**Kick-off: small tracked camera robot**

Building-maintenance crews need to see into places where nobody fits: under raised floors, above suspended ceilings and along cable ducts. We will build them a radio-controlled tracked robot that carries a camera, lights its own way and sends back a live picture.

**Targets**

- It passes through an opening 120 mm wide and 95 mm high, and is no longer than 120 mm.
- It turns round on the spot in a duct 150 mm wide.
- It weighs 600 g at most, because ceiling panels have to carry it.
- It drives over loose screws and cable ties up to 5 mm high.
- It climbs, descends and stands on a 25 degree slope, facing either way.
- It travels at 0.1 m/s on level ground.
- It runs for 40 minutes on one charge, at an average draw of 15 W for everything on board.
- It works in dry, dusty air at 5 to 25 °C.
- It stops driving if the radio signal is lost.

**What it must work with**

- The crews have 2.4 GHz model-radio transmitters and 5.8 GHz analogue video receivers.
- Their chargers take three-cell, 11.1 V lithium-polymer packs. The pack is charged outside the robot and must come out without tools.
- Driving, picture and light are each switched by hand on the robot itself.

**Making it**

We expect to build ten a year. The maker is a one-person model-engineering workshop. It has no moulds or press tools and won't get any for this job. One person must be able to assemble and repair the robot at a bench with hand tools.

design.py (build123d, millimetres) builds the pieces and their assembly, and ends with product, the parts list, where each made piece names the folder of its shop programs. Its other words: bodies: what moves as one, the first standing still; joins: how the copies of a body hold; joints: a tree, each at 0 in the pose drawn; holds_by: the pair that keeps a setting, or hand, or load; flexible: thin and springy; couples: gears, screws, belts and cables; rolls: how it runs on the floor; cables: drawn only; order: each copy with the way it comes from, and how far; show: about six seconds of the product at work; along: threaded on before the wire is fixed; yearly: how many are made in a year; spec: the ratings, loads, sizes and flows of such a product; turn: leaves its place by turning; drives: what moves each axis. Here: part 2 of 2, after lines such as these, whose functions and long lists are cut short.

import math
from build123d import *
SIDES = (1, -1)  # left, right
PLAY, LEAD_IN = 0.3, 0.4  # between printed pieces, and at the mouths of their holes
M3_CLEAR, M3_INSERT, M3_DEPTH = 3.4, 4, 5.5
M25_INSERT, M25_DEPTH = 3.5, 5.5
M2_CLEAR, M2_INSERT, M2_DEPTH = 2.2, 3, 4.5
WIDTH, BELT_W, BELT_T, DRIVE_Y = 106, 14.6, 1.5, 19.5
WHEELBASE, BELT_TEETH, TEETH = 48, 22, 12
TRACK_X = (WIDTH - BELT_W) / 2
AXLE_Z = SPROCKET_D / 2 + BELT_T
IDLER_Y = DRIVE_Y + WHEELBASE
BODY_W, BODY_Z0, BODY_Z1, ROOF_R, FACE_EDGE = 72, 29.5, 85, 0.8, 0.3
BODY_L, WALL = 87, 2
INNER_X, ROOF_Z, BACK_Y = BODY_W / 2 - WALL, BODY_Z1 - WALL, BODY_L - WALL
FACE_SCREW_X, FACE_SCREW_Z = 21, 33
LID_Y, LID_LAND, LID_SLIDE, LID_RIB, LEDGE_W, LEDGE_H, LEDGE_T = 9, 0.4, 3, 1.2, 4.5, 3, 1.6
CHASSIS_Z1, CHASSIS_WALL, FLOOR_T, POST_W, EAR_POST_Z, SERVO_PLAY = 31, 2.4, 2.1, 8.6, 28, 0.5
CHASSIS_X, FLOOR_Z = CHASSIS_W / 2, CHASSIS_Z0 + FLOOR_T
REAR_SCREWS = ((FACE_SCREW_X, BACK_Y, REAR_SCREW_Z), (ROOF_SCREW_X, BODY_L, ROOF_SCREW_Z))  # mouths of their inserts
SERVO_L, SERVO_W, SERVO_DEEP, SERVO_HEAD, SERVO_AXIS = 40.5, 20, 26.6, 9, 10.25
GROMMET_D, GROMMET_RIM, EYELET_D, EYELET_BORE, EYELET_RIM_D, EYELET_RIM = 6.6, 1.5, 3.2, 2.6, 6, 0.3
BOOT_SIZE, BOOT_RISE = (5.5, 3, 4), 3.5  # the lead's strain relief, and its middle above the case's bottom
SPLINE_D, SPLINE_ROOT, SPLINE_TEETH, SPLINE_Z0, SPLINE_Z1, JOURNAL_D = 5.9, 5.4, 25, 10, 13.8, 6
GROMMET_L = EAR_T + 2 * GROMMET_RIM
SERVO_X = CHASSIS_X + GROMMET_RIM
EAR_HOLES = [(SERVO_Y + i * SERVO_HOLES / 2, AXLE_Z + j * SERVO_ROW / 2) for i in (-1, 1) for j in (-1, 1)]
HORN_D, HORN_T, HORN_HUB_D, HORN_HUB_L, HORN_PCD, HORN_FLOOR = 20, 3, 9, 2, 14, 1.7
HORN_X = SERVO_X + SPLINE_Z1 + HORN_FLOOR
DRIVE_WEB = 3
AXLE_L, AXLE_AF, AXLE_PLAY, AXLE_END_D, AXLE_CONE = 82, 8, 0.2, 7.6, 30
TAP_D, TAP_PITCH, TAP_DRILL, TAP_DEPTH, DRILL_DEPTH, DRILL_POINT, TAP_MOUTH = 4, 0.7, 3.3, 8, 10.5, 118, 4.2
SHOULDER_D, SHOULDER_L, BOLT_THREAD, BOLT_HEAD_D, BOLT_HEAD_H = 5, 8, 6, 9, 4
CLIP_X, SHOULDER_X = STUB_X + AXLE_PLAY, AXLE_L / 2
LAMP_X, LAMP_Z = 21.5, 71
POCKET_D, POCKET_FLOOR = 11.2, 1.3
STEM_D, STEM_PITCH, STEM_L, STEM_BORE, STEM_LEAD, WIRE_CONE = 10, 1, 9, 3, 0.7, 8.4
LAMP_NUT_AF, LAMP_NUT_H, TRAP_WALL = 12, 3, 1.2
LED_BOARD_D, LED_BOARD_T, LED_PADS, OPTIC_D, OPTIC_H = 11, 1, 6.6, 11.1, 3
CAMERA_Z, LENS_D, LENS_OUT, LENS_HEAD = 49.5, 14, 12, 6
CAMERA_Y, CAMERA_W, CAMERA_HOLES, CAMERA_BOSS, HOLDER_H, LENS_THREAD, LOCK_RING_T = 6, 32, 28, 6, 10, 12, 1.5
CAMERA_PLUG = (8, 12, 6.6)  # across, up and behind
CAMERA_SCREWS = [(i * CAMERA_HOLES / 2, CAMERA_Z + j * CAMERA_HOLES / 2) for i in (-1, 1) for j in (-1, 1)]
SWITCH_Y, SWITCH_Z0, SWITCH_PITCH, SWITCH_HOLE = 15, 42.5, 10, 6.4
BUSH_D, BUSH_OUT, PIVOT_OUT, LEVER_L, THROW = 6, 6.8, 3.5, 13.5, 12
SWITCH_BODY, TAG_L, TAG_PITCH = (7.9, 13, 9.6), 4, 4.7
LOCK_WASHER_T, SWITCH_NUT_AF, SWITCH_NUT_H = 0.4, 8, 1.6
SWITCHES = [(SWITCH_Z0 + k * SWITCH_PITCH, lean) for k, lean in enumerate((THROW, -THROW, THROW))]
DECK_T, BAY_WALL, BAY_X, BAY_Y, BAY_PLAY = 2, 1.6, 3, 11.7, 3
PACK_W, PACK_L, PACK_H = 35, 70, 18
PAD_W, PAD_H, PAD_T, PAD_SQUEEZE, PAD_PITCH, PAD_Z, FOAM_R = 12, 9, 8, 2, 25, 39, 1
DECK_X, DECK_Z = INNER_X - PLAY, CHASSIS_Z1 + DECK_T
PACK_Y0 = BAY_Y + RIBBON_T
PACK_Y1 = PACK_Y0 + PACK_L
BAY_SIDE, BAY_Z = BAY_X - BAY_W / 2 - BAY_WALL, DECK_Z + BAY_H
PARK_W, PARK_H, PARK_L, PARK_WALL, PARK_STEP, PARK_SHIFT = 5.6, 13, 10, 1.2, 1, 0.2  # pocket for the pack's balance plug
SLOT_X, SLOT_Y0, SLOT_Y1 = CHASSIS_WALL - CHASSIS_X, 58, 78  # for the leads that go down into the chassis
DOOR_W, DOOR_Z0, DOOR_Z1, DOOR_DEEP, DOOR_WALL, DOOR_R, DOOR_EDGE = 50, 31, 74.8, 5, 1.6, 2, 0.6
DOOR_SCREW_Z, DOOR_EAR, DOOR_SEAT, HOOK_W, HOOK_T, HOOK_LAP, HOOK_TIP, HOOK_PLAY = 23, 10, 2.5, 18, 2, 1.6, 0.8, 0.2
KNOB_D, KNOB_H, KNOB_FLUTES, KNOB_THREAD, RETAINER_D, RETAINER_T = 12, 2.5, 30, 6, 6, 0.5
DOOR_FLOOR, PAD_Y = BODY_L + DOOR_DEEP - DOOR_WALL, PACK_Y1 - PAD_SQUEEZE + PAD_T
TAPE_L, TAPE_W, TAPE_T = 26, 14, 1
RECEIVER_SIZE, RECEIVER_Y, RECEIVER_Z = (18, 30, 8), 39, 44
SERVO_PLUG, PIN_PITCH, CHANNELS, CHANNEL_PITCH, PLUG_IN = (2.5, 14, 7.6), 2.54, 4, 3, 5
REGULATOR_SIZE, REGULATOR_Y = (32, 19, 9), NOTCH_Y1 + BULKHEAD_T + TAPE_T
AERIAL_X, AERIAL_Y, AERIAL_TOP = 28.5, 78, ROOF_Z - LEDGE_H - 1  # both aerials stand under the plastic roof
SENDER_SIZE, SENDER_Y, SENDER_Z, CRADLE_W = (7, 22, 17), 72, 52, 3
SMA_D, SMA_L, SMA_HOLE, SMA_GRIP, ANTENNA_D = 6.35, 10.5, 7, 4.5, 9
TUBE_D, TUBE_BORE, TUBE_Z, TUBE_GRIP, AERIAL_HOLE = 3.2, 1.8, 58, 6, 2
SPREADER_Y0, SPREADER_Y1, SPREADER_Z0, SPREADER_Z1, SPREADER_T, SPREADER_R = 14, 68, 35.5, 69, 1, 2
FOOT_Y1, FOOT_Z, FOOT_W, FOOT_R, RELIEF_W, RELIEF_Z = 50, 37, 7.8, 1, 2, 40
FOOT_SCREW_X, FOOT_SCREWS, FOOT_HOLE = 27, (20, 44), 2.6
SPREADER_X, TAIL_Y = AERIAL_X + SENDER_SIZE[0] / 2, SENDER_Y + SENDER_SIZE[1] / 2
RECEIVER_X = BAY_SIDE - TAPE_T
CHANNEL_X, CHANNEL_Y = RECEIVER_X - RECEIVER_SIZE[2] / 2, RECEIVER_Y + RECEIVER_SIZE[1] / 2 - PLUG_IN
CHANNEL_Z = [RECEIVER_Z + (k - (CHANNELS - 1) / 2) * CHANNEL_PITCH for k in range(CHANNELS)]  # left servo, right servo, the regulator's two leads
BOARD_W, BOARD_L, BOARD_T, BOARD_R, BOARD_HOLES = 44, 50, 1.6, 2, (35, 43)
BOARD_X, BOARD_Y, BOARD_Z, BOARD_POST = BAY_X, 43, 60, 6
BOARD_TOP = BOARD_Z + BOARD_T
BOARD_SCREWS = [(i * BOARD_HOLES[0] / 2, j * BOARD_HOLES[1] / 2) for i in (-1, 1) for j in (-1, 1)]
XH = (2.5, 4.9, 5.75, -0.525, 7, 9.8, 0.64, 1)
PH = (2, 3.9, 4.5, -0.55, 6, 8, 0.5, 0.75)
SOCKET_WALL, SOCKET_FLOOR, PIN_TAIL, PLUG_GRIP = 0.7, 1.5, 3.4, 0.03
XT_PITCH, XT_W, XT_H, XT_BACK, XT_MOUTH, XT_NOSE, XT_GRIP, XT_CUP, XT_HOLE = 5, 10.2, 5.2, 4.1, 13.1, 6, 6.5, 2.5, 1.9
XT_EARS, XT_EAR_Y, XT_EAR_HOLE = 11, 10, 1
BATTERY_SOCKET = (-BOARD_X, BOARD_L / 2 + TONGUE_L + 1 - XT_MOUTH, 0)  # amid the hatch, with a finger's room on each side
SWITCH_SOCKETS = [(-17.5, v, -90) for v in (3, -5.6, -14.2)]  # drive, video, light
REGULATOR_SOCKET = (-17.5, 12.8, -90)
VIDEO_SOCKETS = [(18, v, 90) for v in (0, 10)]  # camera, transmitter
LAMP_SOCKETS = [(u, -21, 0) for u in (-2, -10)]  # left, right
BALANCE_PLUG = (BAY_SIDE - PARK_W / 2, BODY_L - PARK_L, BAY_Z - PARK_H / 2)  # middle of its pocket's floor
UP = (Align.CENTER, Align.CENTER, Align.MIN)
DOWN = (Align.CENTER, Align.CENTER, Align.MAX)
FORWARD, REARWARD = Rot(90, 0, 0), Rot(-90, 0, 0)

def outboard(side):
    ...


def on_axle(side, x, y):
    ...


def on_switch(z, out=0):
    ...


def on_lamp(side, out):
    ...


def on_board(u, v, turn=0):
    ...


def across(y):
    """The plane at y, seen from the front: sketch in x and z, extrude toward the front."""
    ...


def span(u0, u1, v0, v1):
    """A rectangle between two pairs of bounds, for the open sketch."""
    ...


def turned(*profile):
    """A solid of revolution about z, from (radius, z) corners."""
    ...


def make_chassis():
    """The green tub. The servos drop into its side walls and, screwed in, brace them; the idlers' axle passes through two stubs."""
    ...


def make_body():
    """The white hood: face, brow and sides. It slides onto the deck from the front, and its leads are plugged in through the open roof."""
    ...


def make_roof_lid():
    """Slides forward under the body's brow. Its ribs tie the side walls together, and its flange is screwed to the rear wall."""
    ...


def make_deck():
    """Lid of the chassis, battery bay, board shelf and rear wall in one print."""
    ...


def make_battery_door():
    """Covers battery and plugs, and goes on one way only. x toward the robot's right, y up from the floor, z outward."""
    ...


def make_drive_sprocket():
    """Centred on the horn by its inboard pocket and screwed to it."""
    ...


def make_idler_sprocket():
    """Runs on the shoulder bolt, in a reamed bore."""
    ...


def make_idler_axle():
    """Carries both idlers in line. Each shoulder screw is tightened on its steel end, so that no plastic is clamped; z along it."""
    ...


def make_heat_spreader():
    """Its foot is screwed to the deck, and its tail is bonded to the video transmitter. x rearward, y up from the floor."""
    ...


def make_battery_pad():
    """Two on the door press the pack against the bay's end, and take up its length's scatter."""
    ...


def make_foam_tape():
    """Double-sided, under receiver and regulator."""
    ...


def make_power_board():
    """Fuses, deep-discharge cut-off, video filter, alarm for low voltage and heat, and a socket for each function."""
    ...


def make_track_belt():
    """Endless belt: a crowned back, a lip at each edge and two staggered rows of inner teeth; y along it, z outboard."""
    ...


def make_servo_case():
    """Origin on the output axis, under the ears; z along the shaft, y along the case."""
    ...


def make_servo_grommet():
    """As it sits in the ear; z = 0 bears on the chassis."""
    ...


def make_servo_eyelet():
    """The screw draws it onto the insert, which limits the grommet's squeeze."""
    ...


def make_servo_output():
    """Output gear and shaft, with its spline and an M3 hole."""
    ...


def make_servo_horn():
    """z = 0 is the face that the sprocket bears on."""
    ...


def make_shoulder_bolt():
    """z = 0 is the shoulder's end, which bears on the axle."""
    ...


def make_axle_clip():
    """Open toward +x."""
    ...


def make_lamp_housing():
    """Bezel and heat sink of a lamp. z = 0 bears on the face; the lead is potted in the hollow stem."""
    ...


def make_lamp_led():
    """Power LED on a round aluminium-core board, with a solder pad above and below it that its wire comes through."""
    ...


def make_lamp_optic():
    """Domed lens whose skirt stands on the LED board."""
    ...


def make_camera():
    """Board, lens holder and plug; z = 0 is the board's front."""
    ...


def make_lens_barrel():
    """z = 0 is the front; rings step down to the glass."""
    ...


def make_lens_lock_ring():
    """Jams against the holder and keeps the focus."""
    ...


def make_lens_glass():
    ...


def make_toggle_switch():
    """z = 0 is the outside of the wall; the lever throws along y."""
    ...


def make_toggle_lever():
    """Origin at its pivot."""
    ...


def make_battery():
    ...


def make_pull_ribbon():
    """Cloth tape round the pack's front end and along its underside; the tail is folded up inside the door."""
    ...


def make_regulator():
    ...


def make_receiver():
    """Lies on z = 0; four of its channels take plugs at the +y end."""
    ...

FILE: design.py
def make_servo_plug():
    """Three-pole servo plug at 2.54 pitch."""
    with BuildPart() as part:
        Box(*SERVO_PLUG, align=(Align.CENTER, Align.MIN, Align.CENTER))
        with Locations([(SERVO_PLUG[0] / 2, 8, k * PIN_PITCH) for k in (-1, 0, 1)]):  # latch windows
            Box(0.8, 3, 1.5, mode=Mode.SUBTRACT)
    return part.part


def make_video_transmitter():
    """Shielded board under its SMA socket (1/4-36); z = 0 is the socket's foot."""
    with BuildPart() as part:
        with Locations((0, SENDER_Y - AERIAL_Y)):
            Box(*SENDER_SIZE, align=DOWN)
        fillet(part.edges().filter_by(Axis.Z), 0.8)
        Cylinder(SMA_D / 2, SMA_L, align=UP)
    return part.part


def make_video_antenna():
    """Stubby whip; z = 0 is the floor of its SMA plug."""
    top, radius = AERIAL_TOP - SENDER_Z - SMA_L, ANTENNA_D / 2
    with BuildPart() as part:
        add(turned((SMA_D / 2, -SMA_GRIP), (radius, -SMA_GRIP), (radius, 4), (radius - 0.3, 4.5), (radius - 0.6, top), (0, top), (0, 0), (SMA_D / 2, 0)))
        fillet(part.faces().sort_by(Axis.Z)[-1].edges(), 2)
    return part.part


def make_aerial_tube():
    """Guide tube with a closed tip, for the receiver's aerial."""
    length = AERIAL_TOP - TUBE_Z
    with BuildPart() as part:
        Cylinder(TUBE_D / 2, length, align=UP)
        fillet(part.faces().sort_by(Axis.Z)[-1].edges(), 1)
        Cylinder(TUBE_BORE / 2, length - 1.5, align=UP, mode=Mode.SUBTRACT)
    return part.part


def jst_nose(series, pins, over=0):
    """What a JST plug and its socket share: the outline of the nose with its key, less the pins."""
    pitch, beyond, depth, offset, _, _, pin, _ = series
    with BuildSketch() as nose:
        with Locations((0, offset)):
            Rectangle(pitch * (pins - 1) + beyond - 2 * SOCKET_WALL + over, depth - 2 * SOCKET_WALL + over)
        add(span(-pitch / 2, pitch / 2, offset, offset + depth / 2))
        with GridLocations(pitch, 1, pins, 1):
            Rectangle(pin, pin, mode=Mode.SUBTRACT)
    return nose.sketch


def jst_socket(series, pins):
    pitch, beyond, depth, offset, height, _, pin, _ = series
    with BuildPart() as part:
        with Locations((0, offset)):
            Box(pitch * (pins - 1) + beyond, depth, height, align=UP)
        extrude(Pos(0, 0, SOCKET_FLOOR) * jst_nose(series, pins), height, mode=Mode.SUBTRACT)
        with GridLocations(pitch, 1, pins, 1):
            Box(pin, pin, PIN_TAIL, align=DOWN)
    return part.part


def jst_plug(series, pins):
    pitch, beyond, depth, offset, height, mated, _, _ = series
    with BuildPart() as part:
        extrude(Pos(0, 0, SOCKET_FLOOR) * jst_nose(series, pins, PLUG_GRIP), height - SOCKET_FLOOR)
        with Locations((0, offset, height)):
            Box(pitch * (pins - 1) + beyond, depth - 2 * SOCKET_WALL, mated - height, align=UP)
    return part.part


def make_switch_socket():
    return jst_socket(XH, 2)


def make_switch_plug():
    return jst_plug(XH, 2)


def make_regulator_socket():
    return jst_socket(XH, 3)


def make_regulator_plug():
    return jst_plug(XH, 3)


def make_balance_plug():
    return jst_plug(XH, 4)


def make_video_socket():
    return jst_socket(PH, 3)


def make_video_plug():
    return jst_plug(PH, 3)


def make_lamp_socket():
    return jst_socket(PH, 2)


def make_lamp_plug():
    return jst_plug(PH, 2)


def xt30_nose(over=0):
    """The keyed outline of an XT30 plug's nose, on the plane of the socket's mouth."""
    with BuildSketch(across(XT_MOUTH)) as nose:
        with Locations((0, XT_H / 2)):
            Rectangle(XT_W - 2 * SOCKET_WALL + over, XT_H - 2 * SOCKET_WALL + over)
        fillet(nose.vertices().group_by(Axis.X)[-1], 1.5)
    return nose.sketch


def make_battery_socket():
    with BuildPart() as part:
        with BuildSketch():
            add(span(-XT_W / 2, XT_W / 2, XT_BACK, XT_MOUTH))
        extrude(amount=XT_H)
        extrude(xt30_nose(), XT_NOSE, mode=Mode.SUBTRACT)
        with GridLocations(XT_PITCH, 1, 2, 1):  # bent pins
            with Locations((0, 0, XT_H / 2)):
                Cylinder(0.8, XT_H / 2 + PIN_TAIL, align=DOWN)
            with Locations((0, XT_BACK / 2 - 0.4, XT_H / 2)):
                Box(1.6, XT_BACK + 0.8, 1.6)
        with Locations([(side * XT_EARS / 2, XT_EAR_Y, 2) for side in SIDES]):  # anchor pins
            Box(1.8, 2.4, 2, align=DOWN)
            Cylinder(0.4, 2 + PIN_TAIL, align=DOWN)
    return part.part


def make_battery_plug():
    with BuildPart() as part:
        extrude(xt30_nose(PLUG_GRIP), XT_NOSE)
        with BuildSketch():
            add(span(-XT_W / 2, XT_W / 2, XT_MOUTH, XT_MOUTH + XT_GRIP))
        extrude(amount=XT_H)
        with BuildSketch(across(XT_MOUTH + XT_GRIP)):  # solder cups
            with Locations([(side * XT_PITCH / 2, XT_H / 2) for side in SIDES]):
                Circle(1.4)
        extrude(amount=-XT_CUP)
    return part.part


# ---------------------------------------------------------------- bought: fasteners

def screw(d, length, head_d, rim, head_h, top_d, recess):
    """A domed screw with its recess."""
    lead = 0.12 * d
    with BuildPart() as part:
        with BuildSketch(Plane.XZ):
            with BuildLine():
                Polyline((top_d / 2, head_h), (0, head_h), (0, -length), (d / 2 - lead, -length), (d / 2, lead - length), (d / 2, 0), (head_d / 2, 0), (head_d / 2, rim))
                RadiusArc((head_d / 2, rim), (top_d / 2, head_h), -head_d / 2)
            make_face()
        revolve(axis=Axis.Z)
        extrude(Pos(0, 0, head_h) * recess, -0.65 * head_h, mode=Mode.SUBTRACT)
    return part.part


def hexagon(af):
    with BuildSketch() as sketch:
        RegularPolygon(af / 2, 6, major_radius=False)
    return sketch.sketch


def make_screw_m3():
    return screw(3, 6, 5.7, 0.25, 1.65, 2.5, hexagon(2))


def make_servo_screw():
    return screw(2.5, 10, 4.7, 0.2, 1.4, 1.9, hexagon(1.5))


def make_screw_m2():
    with BuildSketch() as cross:
        Rectangle(2, 0.5)
        Rectangle(0.5, 2)
    return screw(2, 5, 4, 0.7, 1.6, 2.4, cross.sketch)


def make_door_screw():
    """Flat knurled thumb screw."""
    with BuildPart() as part:
        with BuildSketch():
            Circle(KNOB_D / 2)
            with PolarLocations(KNOB_D / 2, KNOB_FLUTES):
                RegularPolygon(0.35, 4, mode=Mode.SUBTRACT)
        extrude(amount=KNOB_H)
        add(turned((0, -KNOB_THREAD), (1.1, -KNOB_THREAD), (1.5, 0.4 - KNOB_THREAD), (1.5, 0), (0, 0)))
    return part.part


def ring(bore, outside, height, align=UP):
    with BuildPart() as part:
        Cylinder(outside / 2, height, align=align)
        Hole(bore / 2)
    return part.part


def nut(d, af, height):
    corner, edge = af / math.sqrt(3), 0.06 * af
    with BuildPart() as part:
        extrude(hexagon(af), height)
        add(turned((d / 2, 0), (af / 2, 0), (corner + 0.1, edge), (corner + 0.1, height - edge), (af / 2, height), (d / 2, height)), mode=Mode.INTERSECT)
    return part.part


def make_insert(d, outside, length):
    return ring(d, outside, length, DOWN)


def make_door_retainer():
    return ring(3, RETAINER_D, RETAINER_T, DOWN)


def make_toggle_washer():
    return ring(6.2, 9.4, LOCK_WASHER_T)


def make_toggle_nut():
    return nut(BUSH_D, SWITCH_NUT_AF, SWITCH_NUT_H)


def make_lamp_nut():
    return nut(STEM_D, LAMP_NUT_AF, LAMP_NUT_H)


if __name__ == "__main__":
    screw_m3, screw_m2, servo_screw = make_screw_m3(), make_screw_m2(), make_servo_screw()
    insert_m3, insert_m25, insert_m2 = make_insert(3, M3_INSERT, 4), make_insert(2.5, M25_INSERT, 4), make_insert(2, M2_INSERT, 3)
    track, drive_sprocket, idler_sprocket = make_track_belt(), make_drive_sprocket(), make_idler_sprocket()
    servo_case, servo_output, horn = make_servo_case(), make_servo_output(), make_servo_horn()
    grommet, eyelet, shoulder_bolt, clip = make_servo_grommet(), make_servo_eyelet(), make_shoulder_bolt(), make_axle_clip()
    lamp_housing, led, optic, lamp_nut = make_lamp_housing(), make_lamp_led(), make_lamp_optic(), make_lamp_nut()
    switch_body, switch_lever = make_toggle_switch(), make_toggle_lever()
    switch_washer, switch_nut = make_toggle_washer(), make_toggle_nut()
    battery_pad, foam_tape, servo_plug = make_battery_pad(), make_foam_tape(), make_servo_plug()
    switch_socket, video_socket, lamp_socket = make_switch_socket(), make_video_socket(), make_lamp_socket()
    switch_plug, video_plug, lamp_plug = make_switch_plug(), make_video_plug(), make_lamp_plug()
    assembly = Compound(children=[
        Location() * make_chassis(),  # Chassis-1
        Location() * make_body(),  # Body-1
        Location() * make_roof_lid(),  # Roof lid-1
        Location() * make_deck(),  # Deck-1
        Pos(0, BODY_L, 0) * Rot(90, 180, 0) * make_battery_door(),  # Battery door-1
        *[on_axle(side, TRACK_X, DRIVE_Y + WHEELBASE / 2) * track for side in SIDES],  # Track belt
        *[on_axle(side, SERVO_X, DRIVE_Y) * servo_case for side in SIDES],  # Servo case
        *[on_axle(side, SERVO_X, DRIVE_Y) * servo_output for side in SIDES],  # Servo output
        *[Pos(side * CHASSIS_X, y, z) * outboard(side) * insert_m25 for side in SIDES for y, z in EAR_HOLES],  # Servo insert
        *[Pos(side * CHASSIS_X, y, z) * outboard(side) * grommet for side in SIDES for y, z in EAR_HOLES],  # Servo grommet
        *[Pos(side * CHASSIS_X, y, z) * outboard(side) * eyelet for side in SIDES for y, z in EAR_HOLES],  # Servo eyelet
        *[Pos(side * (CHASSIS_X + GROMMET_L + EYELET_RIM), y, z) * outboard(side) * servo_screw for side in SIDES for y, z in EAR_HOLES],  # Servo screw
        *[on_axle(side, HORN_X, DRIVE_Y) * horn for side in SIDES],  # Servo horn
        *[on_axle(side, HORN_X, DRIVE_Y) * screw_m3 for side in SIDES],  # Horn screw
        *[on_axle(side, TRACK_X, DRIVE_Y) * drive_sprocket for side in SIDES],  # Drive sprocket
        *[on_axle(side, HORN_X + DRIVE_WEB, DRIVE_Y) * Rot(0, 0, 90 * k) * Pos(HORN_PCD / 2, 0) * screw_m3 for side in SIDES for k in range(4)],  # Sprocket screw
        *[on_axle(side, TRACK_X, IDLER_Y) * idler_sprocket for side in SIDES],  # Idler sprocket
        *[on_axle(side, SHOULDER_X, IDLER_Y) * shoulder_bolt for side in SIDES],  # Shoulder bolt
        on_axle(1, 0, IDLER_Y) * Rot(0, 0, 90) * make_idler_axle(),  # Idler axle-1
        *[on_axle(side, CLIP_X, IDLER_Y) * Rot(0, 0, 90 - 90 * side) * clip for side in SIDES],  # Axle clip
        *[on_lamp(side, 0) * lamp_housing for side in SIDES],  # Lamp housing
        *[on_lamp(side, POCKET_FLOOR) * led for side in SIDES],  # Lamp LED
        *[on_lamp(side, POCKET_FLOOR + LED_BOARD_T) * optic for side in SIDES],  # Lamp optic
        *[on_lamp(side, -WALL - LAMP_NUT_H) * lamp_nut for side in SIDES],  # Lamp nut
        Pos(0, CAMERA_Y, CAMERA_Z) * FORWARD * make_camera(),  # Camera-1
        Pos(0, -LENS_OUT, CAMERA_Z) * FORWARD * make_lens_barrel(),  # Lens barrel-1
        Pos(0, -LENS_OUT, CAMERA_Z) * FORWARD * make_lens_glass(),  # Lens glass-1
        Pos(0, CAMERA_Y - HOLDER_H, CAMERA_Z) * FORWARD * make_lens_lock_ring(),  # Lens lock ring-1
        *[Pos(x, CAMERA_Y, z) * REARWARD * insert_m2 for x, z in CAMERA_SCREWS],  # Camera insert
        *[Pos(x, CAMERA_Y + BOARD_T, z) * REARWARD * screw_m2 for x, z in CAMERA_SCREWS],  # Camera screw
        *[on_switch(z) * switch_body for z, _ in SWITCHES],  # Toggle switch
        *[on_switch(z, PIVOT_OUT) * Rot(lean, 0, 0) * switch_lever for z, lean in SWITCHES],  # Toggle lever
        *[on_switch(z) * switch_washer for z, _ in SWITCHES],  # Toggle washer
        *[on_switch(z, LOCK_WASHER_T) * Rot(0, 0, 30) * switch_nut for z, _ in SWITCHES],  # Toggle nut
        *[Pos(side * FACE_SCREW_X, WALL, FACE_SCREW_Z) * FORWARD * insert_m3 for side in SIDES],  # Face insert
        *[Pos(side * FACE_SCREW_X, 0, FACE_SCREW_Z) * FORWARD * screw_m3 for side in SIDES],  # Face screw
        *[Pos(side * x, y, z) * REARWARD * insert_m3 for x, y, z in REAR_SCREWS for side in SIDES],  # Rear insert
        *[Pos(side * x, y + WALL, z) * REARWARD * screw_m3 for x, y, z in REAR_SCREWS for side in SIDES],  # Rear screw
        Pos(0, BODY_L, DOOR_SCREW_Z) * REARWARD * insert_m3,  # Door insert-1
        Pos(0, BODY_L + DOOR_SEAT, DOOR_SCREW_Z) * REARWARD * make_door_screw(),  # Door screw-1
        Pos(0, BODY_L + RETAINER_T + PLAY, DOOR_SCREW_Z) * REARWARD * make_door_retainer(),  # Door retainer-1
        Pos(BAY_X, PACK_Y0 + PACK_L / 2, DECK_Z) * make_battery(),  # Battery-1
        Pos(BAY_X, PACK_Y0 + PACK_L / 2, DECK_Z) * make_pull_ribbon(),  # Pull ribbon-1
        Pos(*BALANCE_PLUG) * REARWARD * Rot(0, 0, 90) * Pos(0, PARK_SHIFT, -SOCKET_FLOOR) * make_balance_plug(),  # Balance plug-1
        *[Pos(BAY_X + side * PAD_PITCH / 2, PAD_Y, PAD_Z) * FORWARD * battery_pad for side in SIDES],  # Battery pad
        Pos(0, REGULATOR_Y - TAPE_T, AXLE_Z) * REARWARD * foam_tape,  # Foam tape-1
        Pos(0, REGULATOR_Y, AXLE_Z) * REARWARD * make_regulator(),  # Regulator-1
        Pos(BAY_SIDE, RECEIVER_Y, RECEIVER_Z) * outboard(-1) * Rot(0, 0, 90) * foam_tape,  # Foam tape-2
        Pos(RECEIVER_X, RECEIVER_Y, RECEIVER_Z) * outboard(-1) * make_receiver(),  # Receiver-1
        *[Pos(CHANNEL_X, CHANNEL_Y, z) * outboard(-1) * servo_plug for z in CHANNEL_Z],  # Servo plug
        Pos(-AERIAL_X, AERIAL_Y, TUBE_Z) * make_aerial_tube(),  # Aerial tube-1
        Pos(AERIAL_X, AERIAL_Y, SENDER_Z) * make_video_transmitter(),  # Video transmitter-1
        Pos(AERIAL_X, AERIAL_Y, SENDER_Z + SMA_L) * make_video_antenna(),  # Video antenna-1
        Location(Plane.YZ.offset(SPREADER_X)) * make_heat_spreader(),  # Heat spreader-1
        *[Pos(FOOT_SCREW_X, y, FOOT_Z) * insert_m2 for y in FOOT_SCREWS],  # Spreader insert
        *[Pos(FOOT_SCREW_X, y, FOOT_Z + SPREADER_T) * screw_m2 for y in FOOT_SCREWS],  # Spreader screw
        Pos(BOARD_X, BOARD_Y, BOARD_Z) * make_power_board(),  # Power board-1
        *[Pos(BOARD_X + u, BOARD_Y + v, BOARD_Z) * insert_m2 for u, v in BOARD_SCREWS],  # Board insert
        *[on_board(u, v) * screw_m2 for u, v in BOARD_SCREWS],  # Board screw
        on_board(*BATTERY_SOCKET) * make_battery_socket(),  # Battery socket-1
        on_board(*BATTERY_SOCKET) * make_battery_plug(),  # Battery plug-1
        on_board(*REGULATOR_SOCKET) * make_regulator_socket(),  # Regulator socket-1
        on_board(*REGULATOR_SOCKET) * make_regulator_plug(),  # Regulator plug-1
        *[on_board(*place) * switch_socket for place in SWITCH_SOCKETS],  # Switch socket
        *[on_board(*place) * switch_plug for place in SWITCH_SOCKETS],  # Switch plug
        *[on_board(*place) * video_socket for place in VIDEO_SOCKETS],  # Video socket
        *[on_board(*place) * video_plug for place in VIDEO_SOCKETS],  # Video plug
        *[on_board(*place) * lamp_socket for place in LAMP_SOCKETS],  # Lamp socket
        *[on_board(*place) * lamp_plug for place in LAMP_SOCKETS],  # Lamp plug
    ])


# ---------------------------------------------------------------- wiring

BEND = 3.3  # bend radius, in wire diameters
LANE_X, GALLERY_Z = -20.6, CHASSIS_Z1 - 1  # down the deck's slot, and over the servos
DROP_Y = [CHANNEL_Y + SERVO_PLUG[1] + 4.2 + 1.5 * k for k in range(CHANNELS)]  # where each of the receiver's leads turns down
ARCH_Z, LOW_ARCH_Z = 77, 74.5  # the body's leads are short, and arch to their plugs well under the lid


def wire(d, colour, corners):
    """One core along straight runs, bent round each corner."""
    points = [Vector(corner) for corner in corners]
    ways = [(b - a).normalized() for a, b in zip(points, points[1:])]
    through = [(points[0], ways[0])]
    for point, before, after in zip(points[1:], ways, ways[1:]):
        back = BEND * d * math.tan(math.radians(before.get_angle(after)) / 2)
        through += [(point - before * back, before), (point + after * back, after)]
    through.append((points[-1], ways[-1]))
    spaced = [step for step, ahead in zip(through, through[1:]) if (ahead[0] - step[0]).length > 0.5] + through[-1:]
    return {"d": d, "finish": f"{colour} plastic", "through": [["frame", [round(v, 2) for v in point], [round(v, 3) for v in way]] for point, way in spaced]}


def lead(d, colours, step, *corners, fan=None, fanned=1, plug_x=None):
    """Cores side by side, a step apart at the start, that stay parallel round the corners, and may fan out over the last of them."""
    points = [Vector(corner) for corner in corners]
    ways = [(b - a).normalized() for a, b in zip(points, points[1:])]
    steps = [Vector(step)]
    for before, after in zip(ways, ways[1:] + ways[-1:]):
        steps.append(steps[-1] - before * (steps[-1].dot(before + after) / before.dot(before + after)))
    if fan:
        steps[-fanned:] = [Vector(fan) * math.copysign(1, Vector(fan).dot(steps[-fanned]))] * fanned
    if plug_x is not None:  # each core leaves its own contact of a receiver's plug: minus outboard, 6 V in the middle, signal inboard
        points[:2], steps[:2] = [Vector(plug_x, point.Y, point.Z) for point in points[:2]], [Vector(PIN_PITCH, 0, 0)] * 2
    return [wire(d, colour, [point + side * (k - (len(colours) - 1) / 2) for point, side in zip(points, steps)]) for k, colour in enumerate(colours)]


def plug_top(place, series):
    return Vector(BOARD_X + place[0], BOARD_Y + place[1], BOARD_TOP + series[5])


def lifted(point, z):
    return Vector(point.X, point.Y, z)


def battery_leads():
    """Both leave the pack's end and turn in the hollow door. What a pack has to spare of them is tucked in beside the plug."""
    y, z, cups = DOOR_FLOOR - 1.1, DECK_Z + PACK_H - 3.5, plug_top(BATTERY_SOCKET, XH).Y + XT_MOUTH + XT_GRIP + XT_CUP
    main_x, balance_x, plug_z = BAY_X + 12, BAY_X - 12, BOARD_TOP + XT_H / 2
    main = lead(1.8, ("red", "black"), (XT_PITCH, 0, 0), (0, cups, plug_z), (0, y, plug_z), (main_x, y, z), (main_x, PACK_Y1, z), fan=(XT_PITCH, 0, 0), fanned=4)
    plug_x, plug_y = BALANCE_PLUG[0], BALANCE_PLUG[1] + XH[5] - SOCKET_FLOOR
    balance = lead(1.1, ("black", "blue", "yellow", "red"), (0, 0, 1.2), (balance_x, PACK_Y1, z), (balance_x, y, z), (plug_x, y, z), (plug_x, plug_y, z),
                   fan=(0, 0, XH[0]), fanned=2)
    return main + balance


def switch_wires():
    """From each plug to the toggle's front and middle tags: lever back is on. The lower pairs rise between the tags above them."""
    tag_x, tag_y, top_z, wires = -INNER_X + SWITCH_BODY[2], SWITCH_Y - TAG_PITCH / 2, SWITCHES[-1][0] + 1, []
    for (z, _), place, out, colour in zip(SWITCHES, SWITCH_SOCKETS, (0.9, 2.25, 3.6), ("red", "blue", "white")):
        start, x = plug_top(place, XH), tag_x + out
        riser = [(x, SWITCH_Y, top_z), (x, SWITCH_Y, z + 6)] if z + 1 < top_z else []
        run = [(x, start.Y - 7, ARCH_Z), (x, SWITCH_Y + 9, ARCH_Z)] if riser else [(x, start.Y - 7, ARCH_Z)]
        wires += lead(1.3, (colour, colour), (0, XH[0], 0), start, lifted(start, ARCH_Z), *run, *riser, (x, tag_y, z + 1), fan=(0, TAG_PITCH, 0), fanned=len(riser) + 1)
    return wires


def lamp_lead(side, place):
    """From its plug, through the lamp's stem to the LED's pads."""
    start, x, y = plug_top(place, PH), side * LAMP_X, STEM_L + 3.6
    return lead(1, ("red", "black"), (1.2, 0, 0), start, lifted(start, LOW_ARCH_Z), (start.X, y, LOW_ARCH_Z), (x, y, LAMP_Z),
                (x, (WIRE_CONE - STEM_BORE) / 2 - POCKET_FLOOR, LAMP_Z), (x, -POCKET_FLOOR, LAMP_Z), fan=(0, 0, LED_PADS))


def camera_lead():
    x, y, z = CAMERA_PLUG[0], CAMERA_Y + CAMERA_PLUG[2], CAMERA_Z + CAMERA_PLUG[1]
    start, fold = plug_top(VIDEO_SOCKETS[0], PH), y + 3.5
    return lead(0.9, ("red", "black", "yellow"), (0, PH[0], 0), start, lifted(start, ARCH_Z), (x, start.Y, ARCH_Z), (x, fold, ARCH_Z), (x, fold, z), (x, y, z))


def transmitter_lead():
    start, low = plug_top(VIDEO_SOCKETS[1], PH), SENDER_Z - SENDER_SIZE[2] / 2
    return lead(0.9, ("red", "black", "yellow"), (0, PH[0], 0), start, lifted(start, LOW_ARCH_Z), (AERIAL_X, start.Y, LOW_ARCH_Z), (AERIAL_X, start.Y, low),
                (AERIAL_X, SENDER_Y - SENDER_SIZE[1] / 2, low))


def from_channel(k, z):
    """The corners of a lead from the receiver's plug, down the deck's slot to height z."""
    return (LANE_X, CHANNEL_Y + SERVO_PLUG[1], CHANNEL_Z[k]), (LANE_X, DROP_Y[k], CHANNEL_Z[k]), (LANE_X, DROP_Y[k], z)


def regulator_leads():
    """The feed (black on the socket's pin 2, red on pin 3) passes under the axle, the two 6 V leads over it."""
    start, x, rear, low = plug_top(REGULATOR_SOCKET, XH) - Vector(0, XH[0] / 2, 0), SLOT_X + 0.7, 74, AXLE_Z - 6.5
    end_x, end_y = -REGULATOR_SIZE[0] / 2, REGULATOR_Y + REGULATOR_SIZE[2] - 2.5
    wires = lead(1.3, ("black", "red"), (0, 0, 1.4), (end_x, end_y, low), (x, end_y, low), (x, rear, low), (x, rear, TUBE_Z), (x - 0.5, start.Y, TUBE_Z),
                 (x - 0.5, start.Y, ARCH_Z), lifted(start, ARCH_Z), start, fan=(0, XH[0], 0), fanned=2)
    for k, z in ((2, AXLE_Z + 7), (3, AXLE_Z + 5.5)):
        wires += lead(1.2, ("black", "red"), (1.3, 0, 0), *from_channel(k, z), (LANE_X, end_y, z), (end_x, end_y, z), plug_x=CHANNEL_X - PIN_PITCH / 2)
    return wires


def servo_leads():
    """Forward over the servos, down behind the nose and sideways into the boots. What they have to spare is coiled behind the axle."""
    boot_x, boot_y, under = SERVO_X - SERVO_DEEP + BOOT_RISE, DRIVE_Y - SERVO_AXIS - BOOT_SIZE[1], EAR_POST_Z + 0.7
    x, y, cores = boot_x + 9.2, boot_y - 4, (1.2, ("brown", "red", "orange"), (1.2, 0, 0))
    left, right = ([(side * x, 26, GALLERY_Z), (side * x, y, GALLERY_Z), (side * x, y, AXLE_Z), (side * boot_x, y, AXLE_Z), (side * boot_x, boot_y, AXLE_Z)] for side in SIDES)
    return (lead(*cores, *from_channel(0, GALLERY_Z), (LANE_X, 60.5, GALLERY_Z), *left, plug_x=CHANNEL_X)
            + lead(*cores, *from_channel(1, under), (LANE_X, 55.5, under), (LANE_X, 50.5, GALLERY_Z), (LANE_X, 40, GALLERY_Z), *right, plug_x=CHANNEL_X))


def receiver_aerial():
    x, y, z = RECEIVER_X - RECEIVER_SIZE[2] + 1.5, RECEIVER_Y + RECEIVER_SIZE[1] / 2, RECEIVER_Z + 7
    return [wire(1.1, "grey", [(x, y, z), (x, y + 5, z), (-AERIAL_X, y + 15, z), (-AERIAL_X, AERIAL_Y, z), (-AERIAL_X, AERIAL_Y, AERIAL_TOP - 2)])]


# ---------------------------------------------------------------- product

def copies(name, *numbers):
    return [f"{name}-{n}" for n in numbers]


def thread(male, d, pitch, z0, z1, x=0, y=0):
    return {"male": male, "d": d, "pitch": pitch, "from": [x, y, z0], "to": [x, y, z1]}


def put(names, way=None, travel=20):
    return {"put": names, **({"from": way, "travel": travel} if way else {})}


def running_gear(n, side):
    """The steps that build one side: n = 1 is the left, 2 the right."""
    out, four = [side, 0, 0], list(range(4 * n - 3, 4 * n + 1))
    return [put(copies("Servo insert", *four), out),
            {"group": f"servo {n}", "steps": [put([f"Servo case-{n}", f"Servo output-{n}"]), put(copies("Servo grommet", *four[:2]), AHEAD, 8),
                                              put(copies("Servo grommet", *four[2:]), BEHIND, 8), put(copies("Servo eyelet", *four), out)]},
            put([f"@servo {n}"], ABOVE, 40), put(copies("Servo screw", *four), out),
            put([f"Axle clip-{n}"], ABOVE),
            put([f"Idler sprocket-{n}"], out), put([f"Shoulder bolt-{n}"], out),  # 1 N m
            put([f"Servo horn-{n}"], out), put([f"Horn screw-{n}"], out),
            put([f"Drive sprocket-{n}"], out), put(copies("Sprocket screw", *four), out),
            {"put": [f"Track belt-{n}"], "in_place": "wound"}]  # endless, and stretched over the sprockets


def toggle_steps(n, lean):
    """Wall, washer and nut pass straight along the bush, then follow the leaning lever."""
    slant = LEVER_L * math.tan(math.radians(lean))
    return [{"put": [f"Toggle switch-{n}", f"Toggle lever-{n}"], "path": [[WALL + BUSH_OUT, 0, 0], [LEVER_L, slant, 0]]},
            *[{"put": [f"Toggle {name}-{n}"], "path": [[-BUSH_OUT, 0, 0], [-LEVER_L, -slant, 0]]} for name in ("washer", "nut")]]


ABOVE, AHEAD, BEHIND, LEFT, RIGHT = [0, 0, 1], [0, -1, 0], [0, 1, 0], [1, 0, 0], [-1, 0, 0]
TRACKS = ((1, 1, "left"), (2, -1, "right"))
FUNCTIONS = ("drive", "video", "light")
CONNECTORS = (("Regulator", 1), ("Switch", 1), ("Switch", 2), ("Switch", 3), ("Video", 1), ("Video", 2), ("Lamp", 1), ("Lamp", 2), ("Battery", 1))
SERVO = "continuous-rotation servo, standard size 40.5 x 20, 26.6 under the ears, metal gears, ball bearings, 6 V, 0.49 N m, 60 rpm"
TOGGLE = "miniature toggle switch MTS-102, 6 A"
LAMP = "sealed eagle-eye LED lamp 18 mm, white, 12 V 1 W, stem M10 x 1, with lead"
LENS = "board lens M12 x 0.5, 3.6 mm"
WHITE, NYLON = "#e9e9e6 plastic", {"material": "PA6", "finish": "#f1ecdc plastic"}
BLACK_METAL, STEEL = "#141416 anodised", {"finish": "stainless steel"}

product = {
    "name": "UXplorer tracked camera robot",
    "yearly": 10,
    "pieces": {
        "Chassis": {"folder": "chassis", "material": "PETG", "finish": "#2c9440 plastic"},
        "Body": {"folder": "body", "material": "PETG", "finish": WHITE},
        "Roof lid": {"folder": "roof_lid", "material": "PETG", "finish": WHITE},
        "Deck": {"folder": "deck", "material": "PC", "finish": WHITE},
        "Battery door": {"folder": "battery_door", "material": "PETG", "finish": WHITE},
        "Drive sprocket": {"folder": "drive_sprocket", "material": "PA12", "finish": "#d8d8d8 plastic"},
        "Idler sprocket": {"folder": "idler_sprocket", "material": "PA12", "finish": "#d8d8d8 plastic"},
        "Idler axle": {"folder": "idler_axle", "material": "free-cutting steel 11SMnPb30", "finish": "zinc steel",
                       "threads": [thread(False, TAP_D, TAP_PITCH, side * SHOULDER_X, side * (SHOULDER_X - TAP_DEPTH)) for side in SIDES]},
        "Heat spreader": {"folder": "heat_spreader", "material": "aluminium 5052-H32", "finish": BLACK_METAL},
        "Battery pad": {"folder": "battery_pad", "material": "foam", "finish": "dark grey foam"},
        "Foam tape": {"folder": "foam_tape", "material": "foam", "finish": "dark grey foam"},
        "Power board": {"folder": "power_board", "material": "FR4", "finish": "green plastic"},
        "Track belt": {"bought": "silicone track belt, 22 teeth, 14.6 wide", "material": "silicone", "finish": "#1b1b1e rubber"},
        "Servo case": {"bought": SERVO, "material": "PA6", "finish": "#17171a plastic", "grams": 48},
        "Servo output": {"bought": SERVO, "material": "brass C360", "finish": "brass", "grams": 5, "threads": [thread(False, 3, 0.5, SPLINE_Z1, SPLINE_Z1 - 6)]},
        "Servo horn": {"bought": "round servo horn 25T, 20 x 3 mm disc", "material": "aluminium 6061-T6", "finish": BLACK_METAL,
                       "threads": [thread(False, 3, 0.5, 0, -HORN_T, i * HORN_PCD / 2, j * HORN_PCD / 2) for i, j in ((1, 0), (0, 1), (-1, 0), (0, -1))]},
        "Servo grommet": {"bought": "rubber servo grommet for a 4.4 mm ear", "material": "rubber", "finish": "black rubber"},
        "Servo eyelet": {"bought": "flanged servo eyelet 2.6 x 3.2 x 5.5", "material": "brass C260", "finish": "nickel"},
        "Shoulder bolt": {"bought": "shoulder screw 5 x 8, M4 x 6, with nylon locking patch", "material": "bolt steel 23MnB4", "finish": "nickel",
                          "threads": [thread(True, TAP_D, TAP_PITCH, 0, -BOLT_THREAD)]},
        "Axle clip": {"bought": "DIN6799 7", "flexible": True},
        "Lamp housing": {"bought": LAMP, "material": "aluminium 6061-T6", "finish": BLACK_METAL, "threads": [thread(True, STEM_D, STEM_PITCH, 0, -STEM_L)]},
        "Lamp LED": {"bought": LAMP, "material": "aluminium 5052-H32", "finish": "#e6dcd2 paint"},
        "Lamp optic": {"bought": LAMP, "material": "acrylic", "finish": "clear"},
        "Lamp nut": {"bought": "lamp nut M10 x 1, 12 across flats", "material": "brass C360", "finish": "brass", "threads": [thread(False, STEM_D, STEM_PITCH, 0, LAMP_NUT_H)]},

        "Camera": {"bought": "analogue board camera 32 x 32, 12 V 1.2 W, with M12 lens holder", "material": "FR4", "finish": "#161618 plastic", "grams": 12,
                   "threads": [thread(False, LENS_THREAD, 0.5, HOLDER_H, 2)]},
        "Lens barrel": {"bought": LENS, "material": "aluminium 6061-T6", "finish": "#121214 plastic", "grams": 5, "threads": [thread(True, LENS_THREAD, 0.5, -LENS_HEAD, -15)]},
        "Lens lock ring": {"bought": "lens lock ring M12 x 0.5", "material": "aluminium 6061-T6", "finish": BLACK_METAL, "threads": [thread(False, LENS_THREAD, 0.5, 0, LOCK_RING_T)]},
        "Lens glass": {"bought": LENS, "material": "glass", "finish": "#1a2030 glass"},
        "Toggle switch": {"bought": TOGGLE, "material": "brass C360", "finish": "nickel", "grams": 4, "threads": [thread(True, BUSH_D, 0.75, -WALL, BUSH_OUT)]},
        "Toggle lever": {"bought": TOGGLE, "material": "brass C360", "finish": "chrome"},
        "Toggle washer": {"bought": "lock washer 6.2 x 9.4 for a toggle switch", "material": "spring steel", "finish": "nickel"},
        "Toggle nut": {"bought": "switch nut M6 x 0.75, 8 across flats", "material": "brass C360", "finish": "nickel", "threads": [thread(False, BUSH_D, 0.75, 0, SWITCH_NUT_H)]},
        "Battery": {"bought": "LiPo battery pack 3S 11.1 V 1.0 Ah", "material": "PVC", "finish": "#2b5fb4 plastic", "grams": 85},
        "Pull ribbon": {"bought": "self-adhesive cloth tape 12 wide", "material": "fabric", "finish": "red fabric"},
        "Balance plug": {"bought": "JST XHP-4 plug, on the pack's balance lead", **NYLON},
        "Regulator": {"bought": "switching regulator module (UBEC) 6 V 5 A, with two output leads", "material": "PVC", "finish": "#b4322b plastic", "grams": 18},
        "Receiver": {"bought": "radio-control receiver 2.4 GHz, 6 V, with failsafe", "material": "ABS", "finish": "#303034 plastic", "grams": 8},
        "Aerial tube": {"bought": "receiver aerial guide tube 3.2 x 21", "material": "PA6", "finish": "black plastic"},
        "Video transmitter": {"bought": "video transmitter 5.8 GHz 25 mW, 12 V 1.2 W, with SMA socket", "material": "nickel silver", "finish": "nickel", "grams": 14,
                              "threads": [thread(True, SMA_D, 0.706, 0, SMA_L)]},
        "Video antenna": {"bought": "stubby antenna 5.8 GHz, SMA", "material": "ABS", "finish": "black plastic", "grams": 7, "threads": [thread(False, SMA_D, 0.706, -SMA_GRIP, 0)]},
        "Servo plug": {"bought": "servo plug, 3 poles, 2.54 pitch", "material": "PA6", "finish": "black plastic"},
        "Battery socket": {"bought": "XT30PW-M board socket", "material": "PA6", "finish": "yellow plastic", "grams": 1.5},
        "Battery plug": {"bought": "XT30U-F plug", "material": "PA6", "finish": "yellow plastic", "grams": 1.2},
        "Regulator socket": {"bought": "JST B3B-XH-A socket", **NYLON},
        "Regulator plug": {"bought": "JST XHP-3 plug", **NYLON},
        "Switch socket": {"bought": "JST B2B-XH-A socket", **NYLON},
        "Switch plug": {"bought": "JST XHP-2 plug", **NYLON},
        "Video socket": {"bought": "JST B3B-PH-K socket", **NYLON},
        "Video plug": {"bought": "JST PHR-3 plug", **NYLON},
        "Lamp socket": {"bought": "JST B2B-PH-K socket", **NYLON},
        "Lamp plug": {"bought": "JST PHR-2 plug", **NYLON},
        **{f"{name} screw": {"bought": "ISO7380 M3x6", **STEEL} for name in ("Face", "Rear")},
        "Door screw": {"bought": "knurled thumb screw DIN 653 M3 x 6", "material": "stainless steel 303", **STEEL, "threads": [thread(True, 3, 0.5, 0, -KNOB_THREAD)]},
        "Door retainer": {"bought": "nylon retaining washer for M3, 6 x 0.5", **NYLON},
        **{f"{name} screw": {"bought": "ISO7380 M3x6 with nylon locking patch", **STEEL} for name in ("Horn", "Sprocket")},
        **{f"{name} screw": {"bought": "ISO7045 M2x5", **STEEL} for name in ("Camera", "Board", "Spreader")},
        "Servo screw": {"bought": "ISO7380 M2.5x10 with nylon locking patch", **STEEL},
        **{f"{name} insert": {"bought": "INSERT M3x4"} for name in ("Face", "Rear", "Door")},
        **{f"{name} insert": {"bought": "INSERT M2x3"} for name in ("Camera", "Board", "Spreader")},
        "Servo insert": {"bought": "INSERT M2.5x4"},
    },
    "bodies": {
        "frame": ["Chassis-1"],
        **{f"{name} drive": [f"Servo output-{n}", f"Servo horn-{n}", f"Horn screw-{n}", f"Drive sprocket-{n}", *copies("Sprocket screw", *range(4 * n - 3, 4 * n + 1))]
           for n, _, name in TRACKS},
        **{f"{name} idler": [f"Idler sprocket-{n}"] for n, _, name in TRACKS},
        **{f"{name} toggle": [f"Toggle lever-{n}"] for n, name in enumerate(FUNCTIONS, 1)},
    },
    "joins": [
        *[[insert, "Chassis-1", "press"] for insert in copies("Servo insert", *range(1, 9)) + copies("Face insert", 1, 2) + copies("Rear insert", 1, 2)],
        *[[insert, "Body-1", "press"] for insert in copies("Camera insert", 1, 2, 3, 4)],
        *[[insert, "Deck-1", "press"] for insert in copies("Board insert", 1, 2, 3, 4) + copies("Spreader insert", 1, 2) + copies("Rear insert", 3, 4) + ["Door insert-1"]],
        # The heat spreader takes thermal adhesive; foam and ribbon are self-adhesive
        ["Foam tape-1", "Chassis-1", "glue"], ["Regulator-1", "Foam tape-1", "glue"],
        ["Foam tape-2", "Deck-1", "glue"], ["Receiver-1", "Foam tape-2", "glue"],
        ["Battery pad-1", "Battery door-1", "glue"], ["Battery pad-2", "Battery door-1", "glue"], ["Pull ribbon-1", "Battery-1", "glue"],
        ["Aerial tube-1", "Deck-1", "glue"], ["Heat spreader-1", "Video transmitter-1", "glue"],
        ["Balance plug-1", "Deck-1", "rests"],
        # Plugs hold by their spring contacts and catches, and pull out by hand
        *[[plug, "Receiver-1", "press"] for plug in copies("Servo plug", 1, 2, 3, 4)],
        *[[f"{name} socket-{n}", "Power board-1", "solder"] for name, n in CONNECTORS],
        *[[f"{name} plug-{n}", f"{name} socket-{n}", "press"] for name, n in CONNECTORS],
    ],
    "joints": [
        *[{"name": f"{name} {wheel}", "type": "hinge", "on": "frame", "moves": f"{name} {wheel}", "at": [side * TRACK_X, y, AXLE_Z], "axis": LEFT}
          for _, side, name in TRACKS for wheel, y in (("drive", DRIVE_Y), ("idler", IDLER_Y))],
        *[{"name": f"{name} toggle", "type": "hinge", "on": "frame", "moves": f"{name} toggle", "at": [-BODY_W / 2 - PIVOT_OUT, SWITCH_Y, z], "axis": ABOVE,
           "range": sorted([0, -2 * lean]), "holds_by": [f"Toggle switch-{n}", f"Toggle lever-{n}"]} for n, (name, (z, lean)) in enumerate(zip(FUNCTIONS, SWITCHES), 1)],
    ],
    "couples": [{"follows": f"{name} idler", "drive": f"{name} drive", "between": [f"Idler sprocket-{n}", f"Drive sprocket-{n}"], "belt": f"Track belt-{n}"} for n, _, name in TRACKS],
    # At rest it stands on 32 degrees nose down and 36 nose up; nothing here ramps its starts and stops yet, so crews must stop it gently on a steep descent
    "drives": [{"joint": f"{name} drive", "by": [f"Servo case-{n}", f"Servo output-{n}"], "rated": 0.16, "peak": 0.49, "speed": 360} for n, _, name in TRACKS],
    # The sprockets roll on the belts, which run round with them, and it steers by running one track against the other
    "rolls": {"along": AHEAD, "wheels": [[f"{name} {wheel}", f"{wheel.capitalize()} sprocket-{n}"] for n, _, name in TRACKS for wheel in ("drive", "idler")]},
    # Rails. Pack: 11.1 V 1 Ah, through the XT30 plug, the board's 3 A fuse and its 9.6 V cut-off to three toggles; 2.1 A at most. It is charged outside.
    #   drive: toggle 1 (the only stop), 2 A fuse, regulator 6 V 5 A, two 3 A leads to the receiver, two servos with their own drivers (1.2 A each at stall);
    #          a buzzer that warns under 10.5 V, and over 55 C at the thermistor above the pack
    # video: toggle 2, 0.35 A resettable fuse, choke and capacitors, 11.1 V 0.2 A to camera and transmitter
    #   light: toggle 3, 0.35 A resettable fuse, 11.1 V 0.16 A to the two lamps, side by side
    "cables": [*battery_leads(), *switch_wires(), *regulator_leads(), *servo_leads(), *camera_lead(), *transmitter_lead(),
               *lamp_lead(1, LAMP_SOCKETS[0]), *lamp_lead(-1, LAMP_SOCKETS[1]), *receiver_aerial()],
    "order": [
        put(["Chassis-1"]),
        put(copies("Face insert", 1, 2), AHEAD), put(copies("Rear insert", 1, 2), BEHIND),
        *[{"put": [name], "path": [[0, 5, 0], [0, 0, 30]]} for name in ("Foam tape-1", "Regulator-1")],
        put(["Idler axle-1"], LEFT, AXLE_L),
        *running_gear(1, 1), *running_gear(2, -1),
        {"group": "board", "steps": [put(["Power board-1"]), put([f"{name} socket-{n}" for name, n in CONNECTORS], ABOVE)]},
        {"group": "transmitter", "steps": [put(["Heat spreader-1"]), put(["Video transmitter-1"], RIGHT)]},
        {"group": "deck", "steps": [
            put(["Deck-1"]), put(copies("Board insert", 1, 2, 3, 4) + copies("Spreader insert", 1, 2), ABOVE), put(["Door insert-1", *copies("Rear insert", 3, 4)], BEHIND),
            put(["Foam tape-2"], RIGHT), put(["Receiver-1"], RIGHT), put(["Aerial tube-1"], ABOVE, 40),
            put(["@transmitter"], LEFT), put(copies("Spreader screw", 1, 2), ABOVE, 40), put(["Video antenna-1"], ABOVE, 40),
            put(["@board"], ABOVE, 40), put(copies("Board screw", 1, 2, 3, 4), ABOVE)]},
        put(["@deck"], ABOVE, 40), put(copies("Rear screw", 1, 2), BEHIND),
        put(copies("Servo plug", 1, 2, 3, 4), BEHIND, 8), put(["Regulator plug-1", "Video plug-2"], ABOVE),
        {"group": "lens", "steps": [put(["Lens barrel-1", "Lens glass-1"]), put(["Lens lock ring-1"], BEHIND)]},
        {"group": "body", "steps": [
            put(["Body-1"]), put(copies("Camera insert", 1, 2, 3, 4), BEHIND), put(copies("Lamp nut", 1, 2), BEHIND, 60),
            *[put([f"Lamp {name}-{n}" for name in ("housing", "LED", "optic")], AHEAD) for n in (1, 2)],  # a drop of silicone locks each thread
            *[step for n, (_, lean) in enumerate(SWITCHES, 1) for step in toggle_steps(n, lean)],
            put(["Camera-1"], BEHIND, 30), put(copies("Camera screw", 1, 2, 3, 4), BEHIND), put(["@lens"], AHEAD)]},
        # The body goes on unplugged, with its leads hanging out of the open roof; they are plugged in from above, in full view
        put(["@body"], AHEAD, BODY_L), put(copies("Face screw", 1, 2), AHEAD),
        put([*copies("Switch plug", 1, 2, 3), *copies("Lamp plug", 1, 2), "Video plug-1"], ABOVE, 30),
        {"put": ["Roof lid-1"], "path": [[0, LID_SLIDE, 0], [0, 0, 20]]}, put(copies("Rear screw", 3, 4), BEHIND),
        {"group": "pack", "steps": [put(["Battery-1"]), put(["Pull ribbon-1"], LEFT, 30)]},
        put(["@pack"], BEHIND, 80), put(["Battery plug-1", "Balance plug-1"], BEHIND, 30),
        {"group": "door", "steps": [put(["Battery door-1"]), put([*copies("Battery pad", 1, 2), "Door retainer-1"], AHEAD)]},
        {"put": ["@door"], "turn": {"at": [0, BODY_L, DOOR_Z1], "axis": LEFT, "angle": 8}, "path": [[0, HOOK_LAP, -HOOK_LAP], [0, 20, 0]]},  # hooked in, then swung shut
        put(["Door screw-1"], BEHIND),
    ],
    "show": [
        {"move": {"drive toggle": -2 * THROW}, "seconds": 0.5},
        {"move": {"light toggle": -2 * THROW}, "seconds": 0.5},
        {"light": True, "seconds": 0.4},
        {"move": {"roll": 240}, "seconds": 2.1},
        {"move": {"roll": 0}, "seconds": 2.1},
        {"move": {"video toggle": 2 * THROW}, "seconds": 0.4},
    ],
    "spec": {"size": [WIDTH, LENS_OUT + BODY_L + DOOR_DEEP, BODY_Z1], "grams": 500, "volts": 11.1, "watts": 15, "run_hours": 0.67},
}
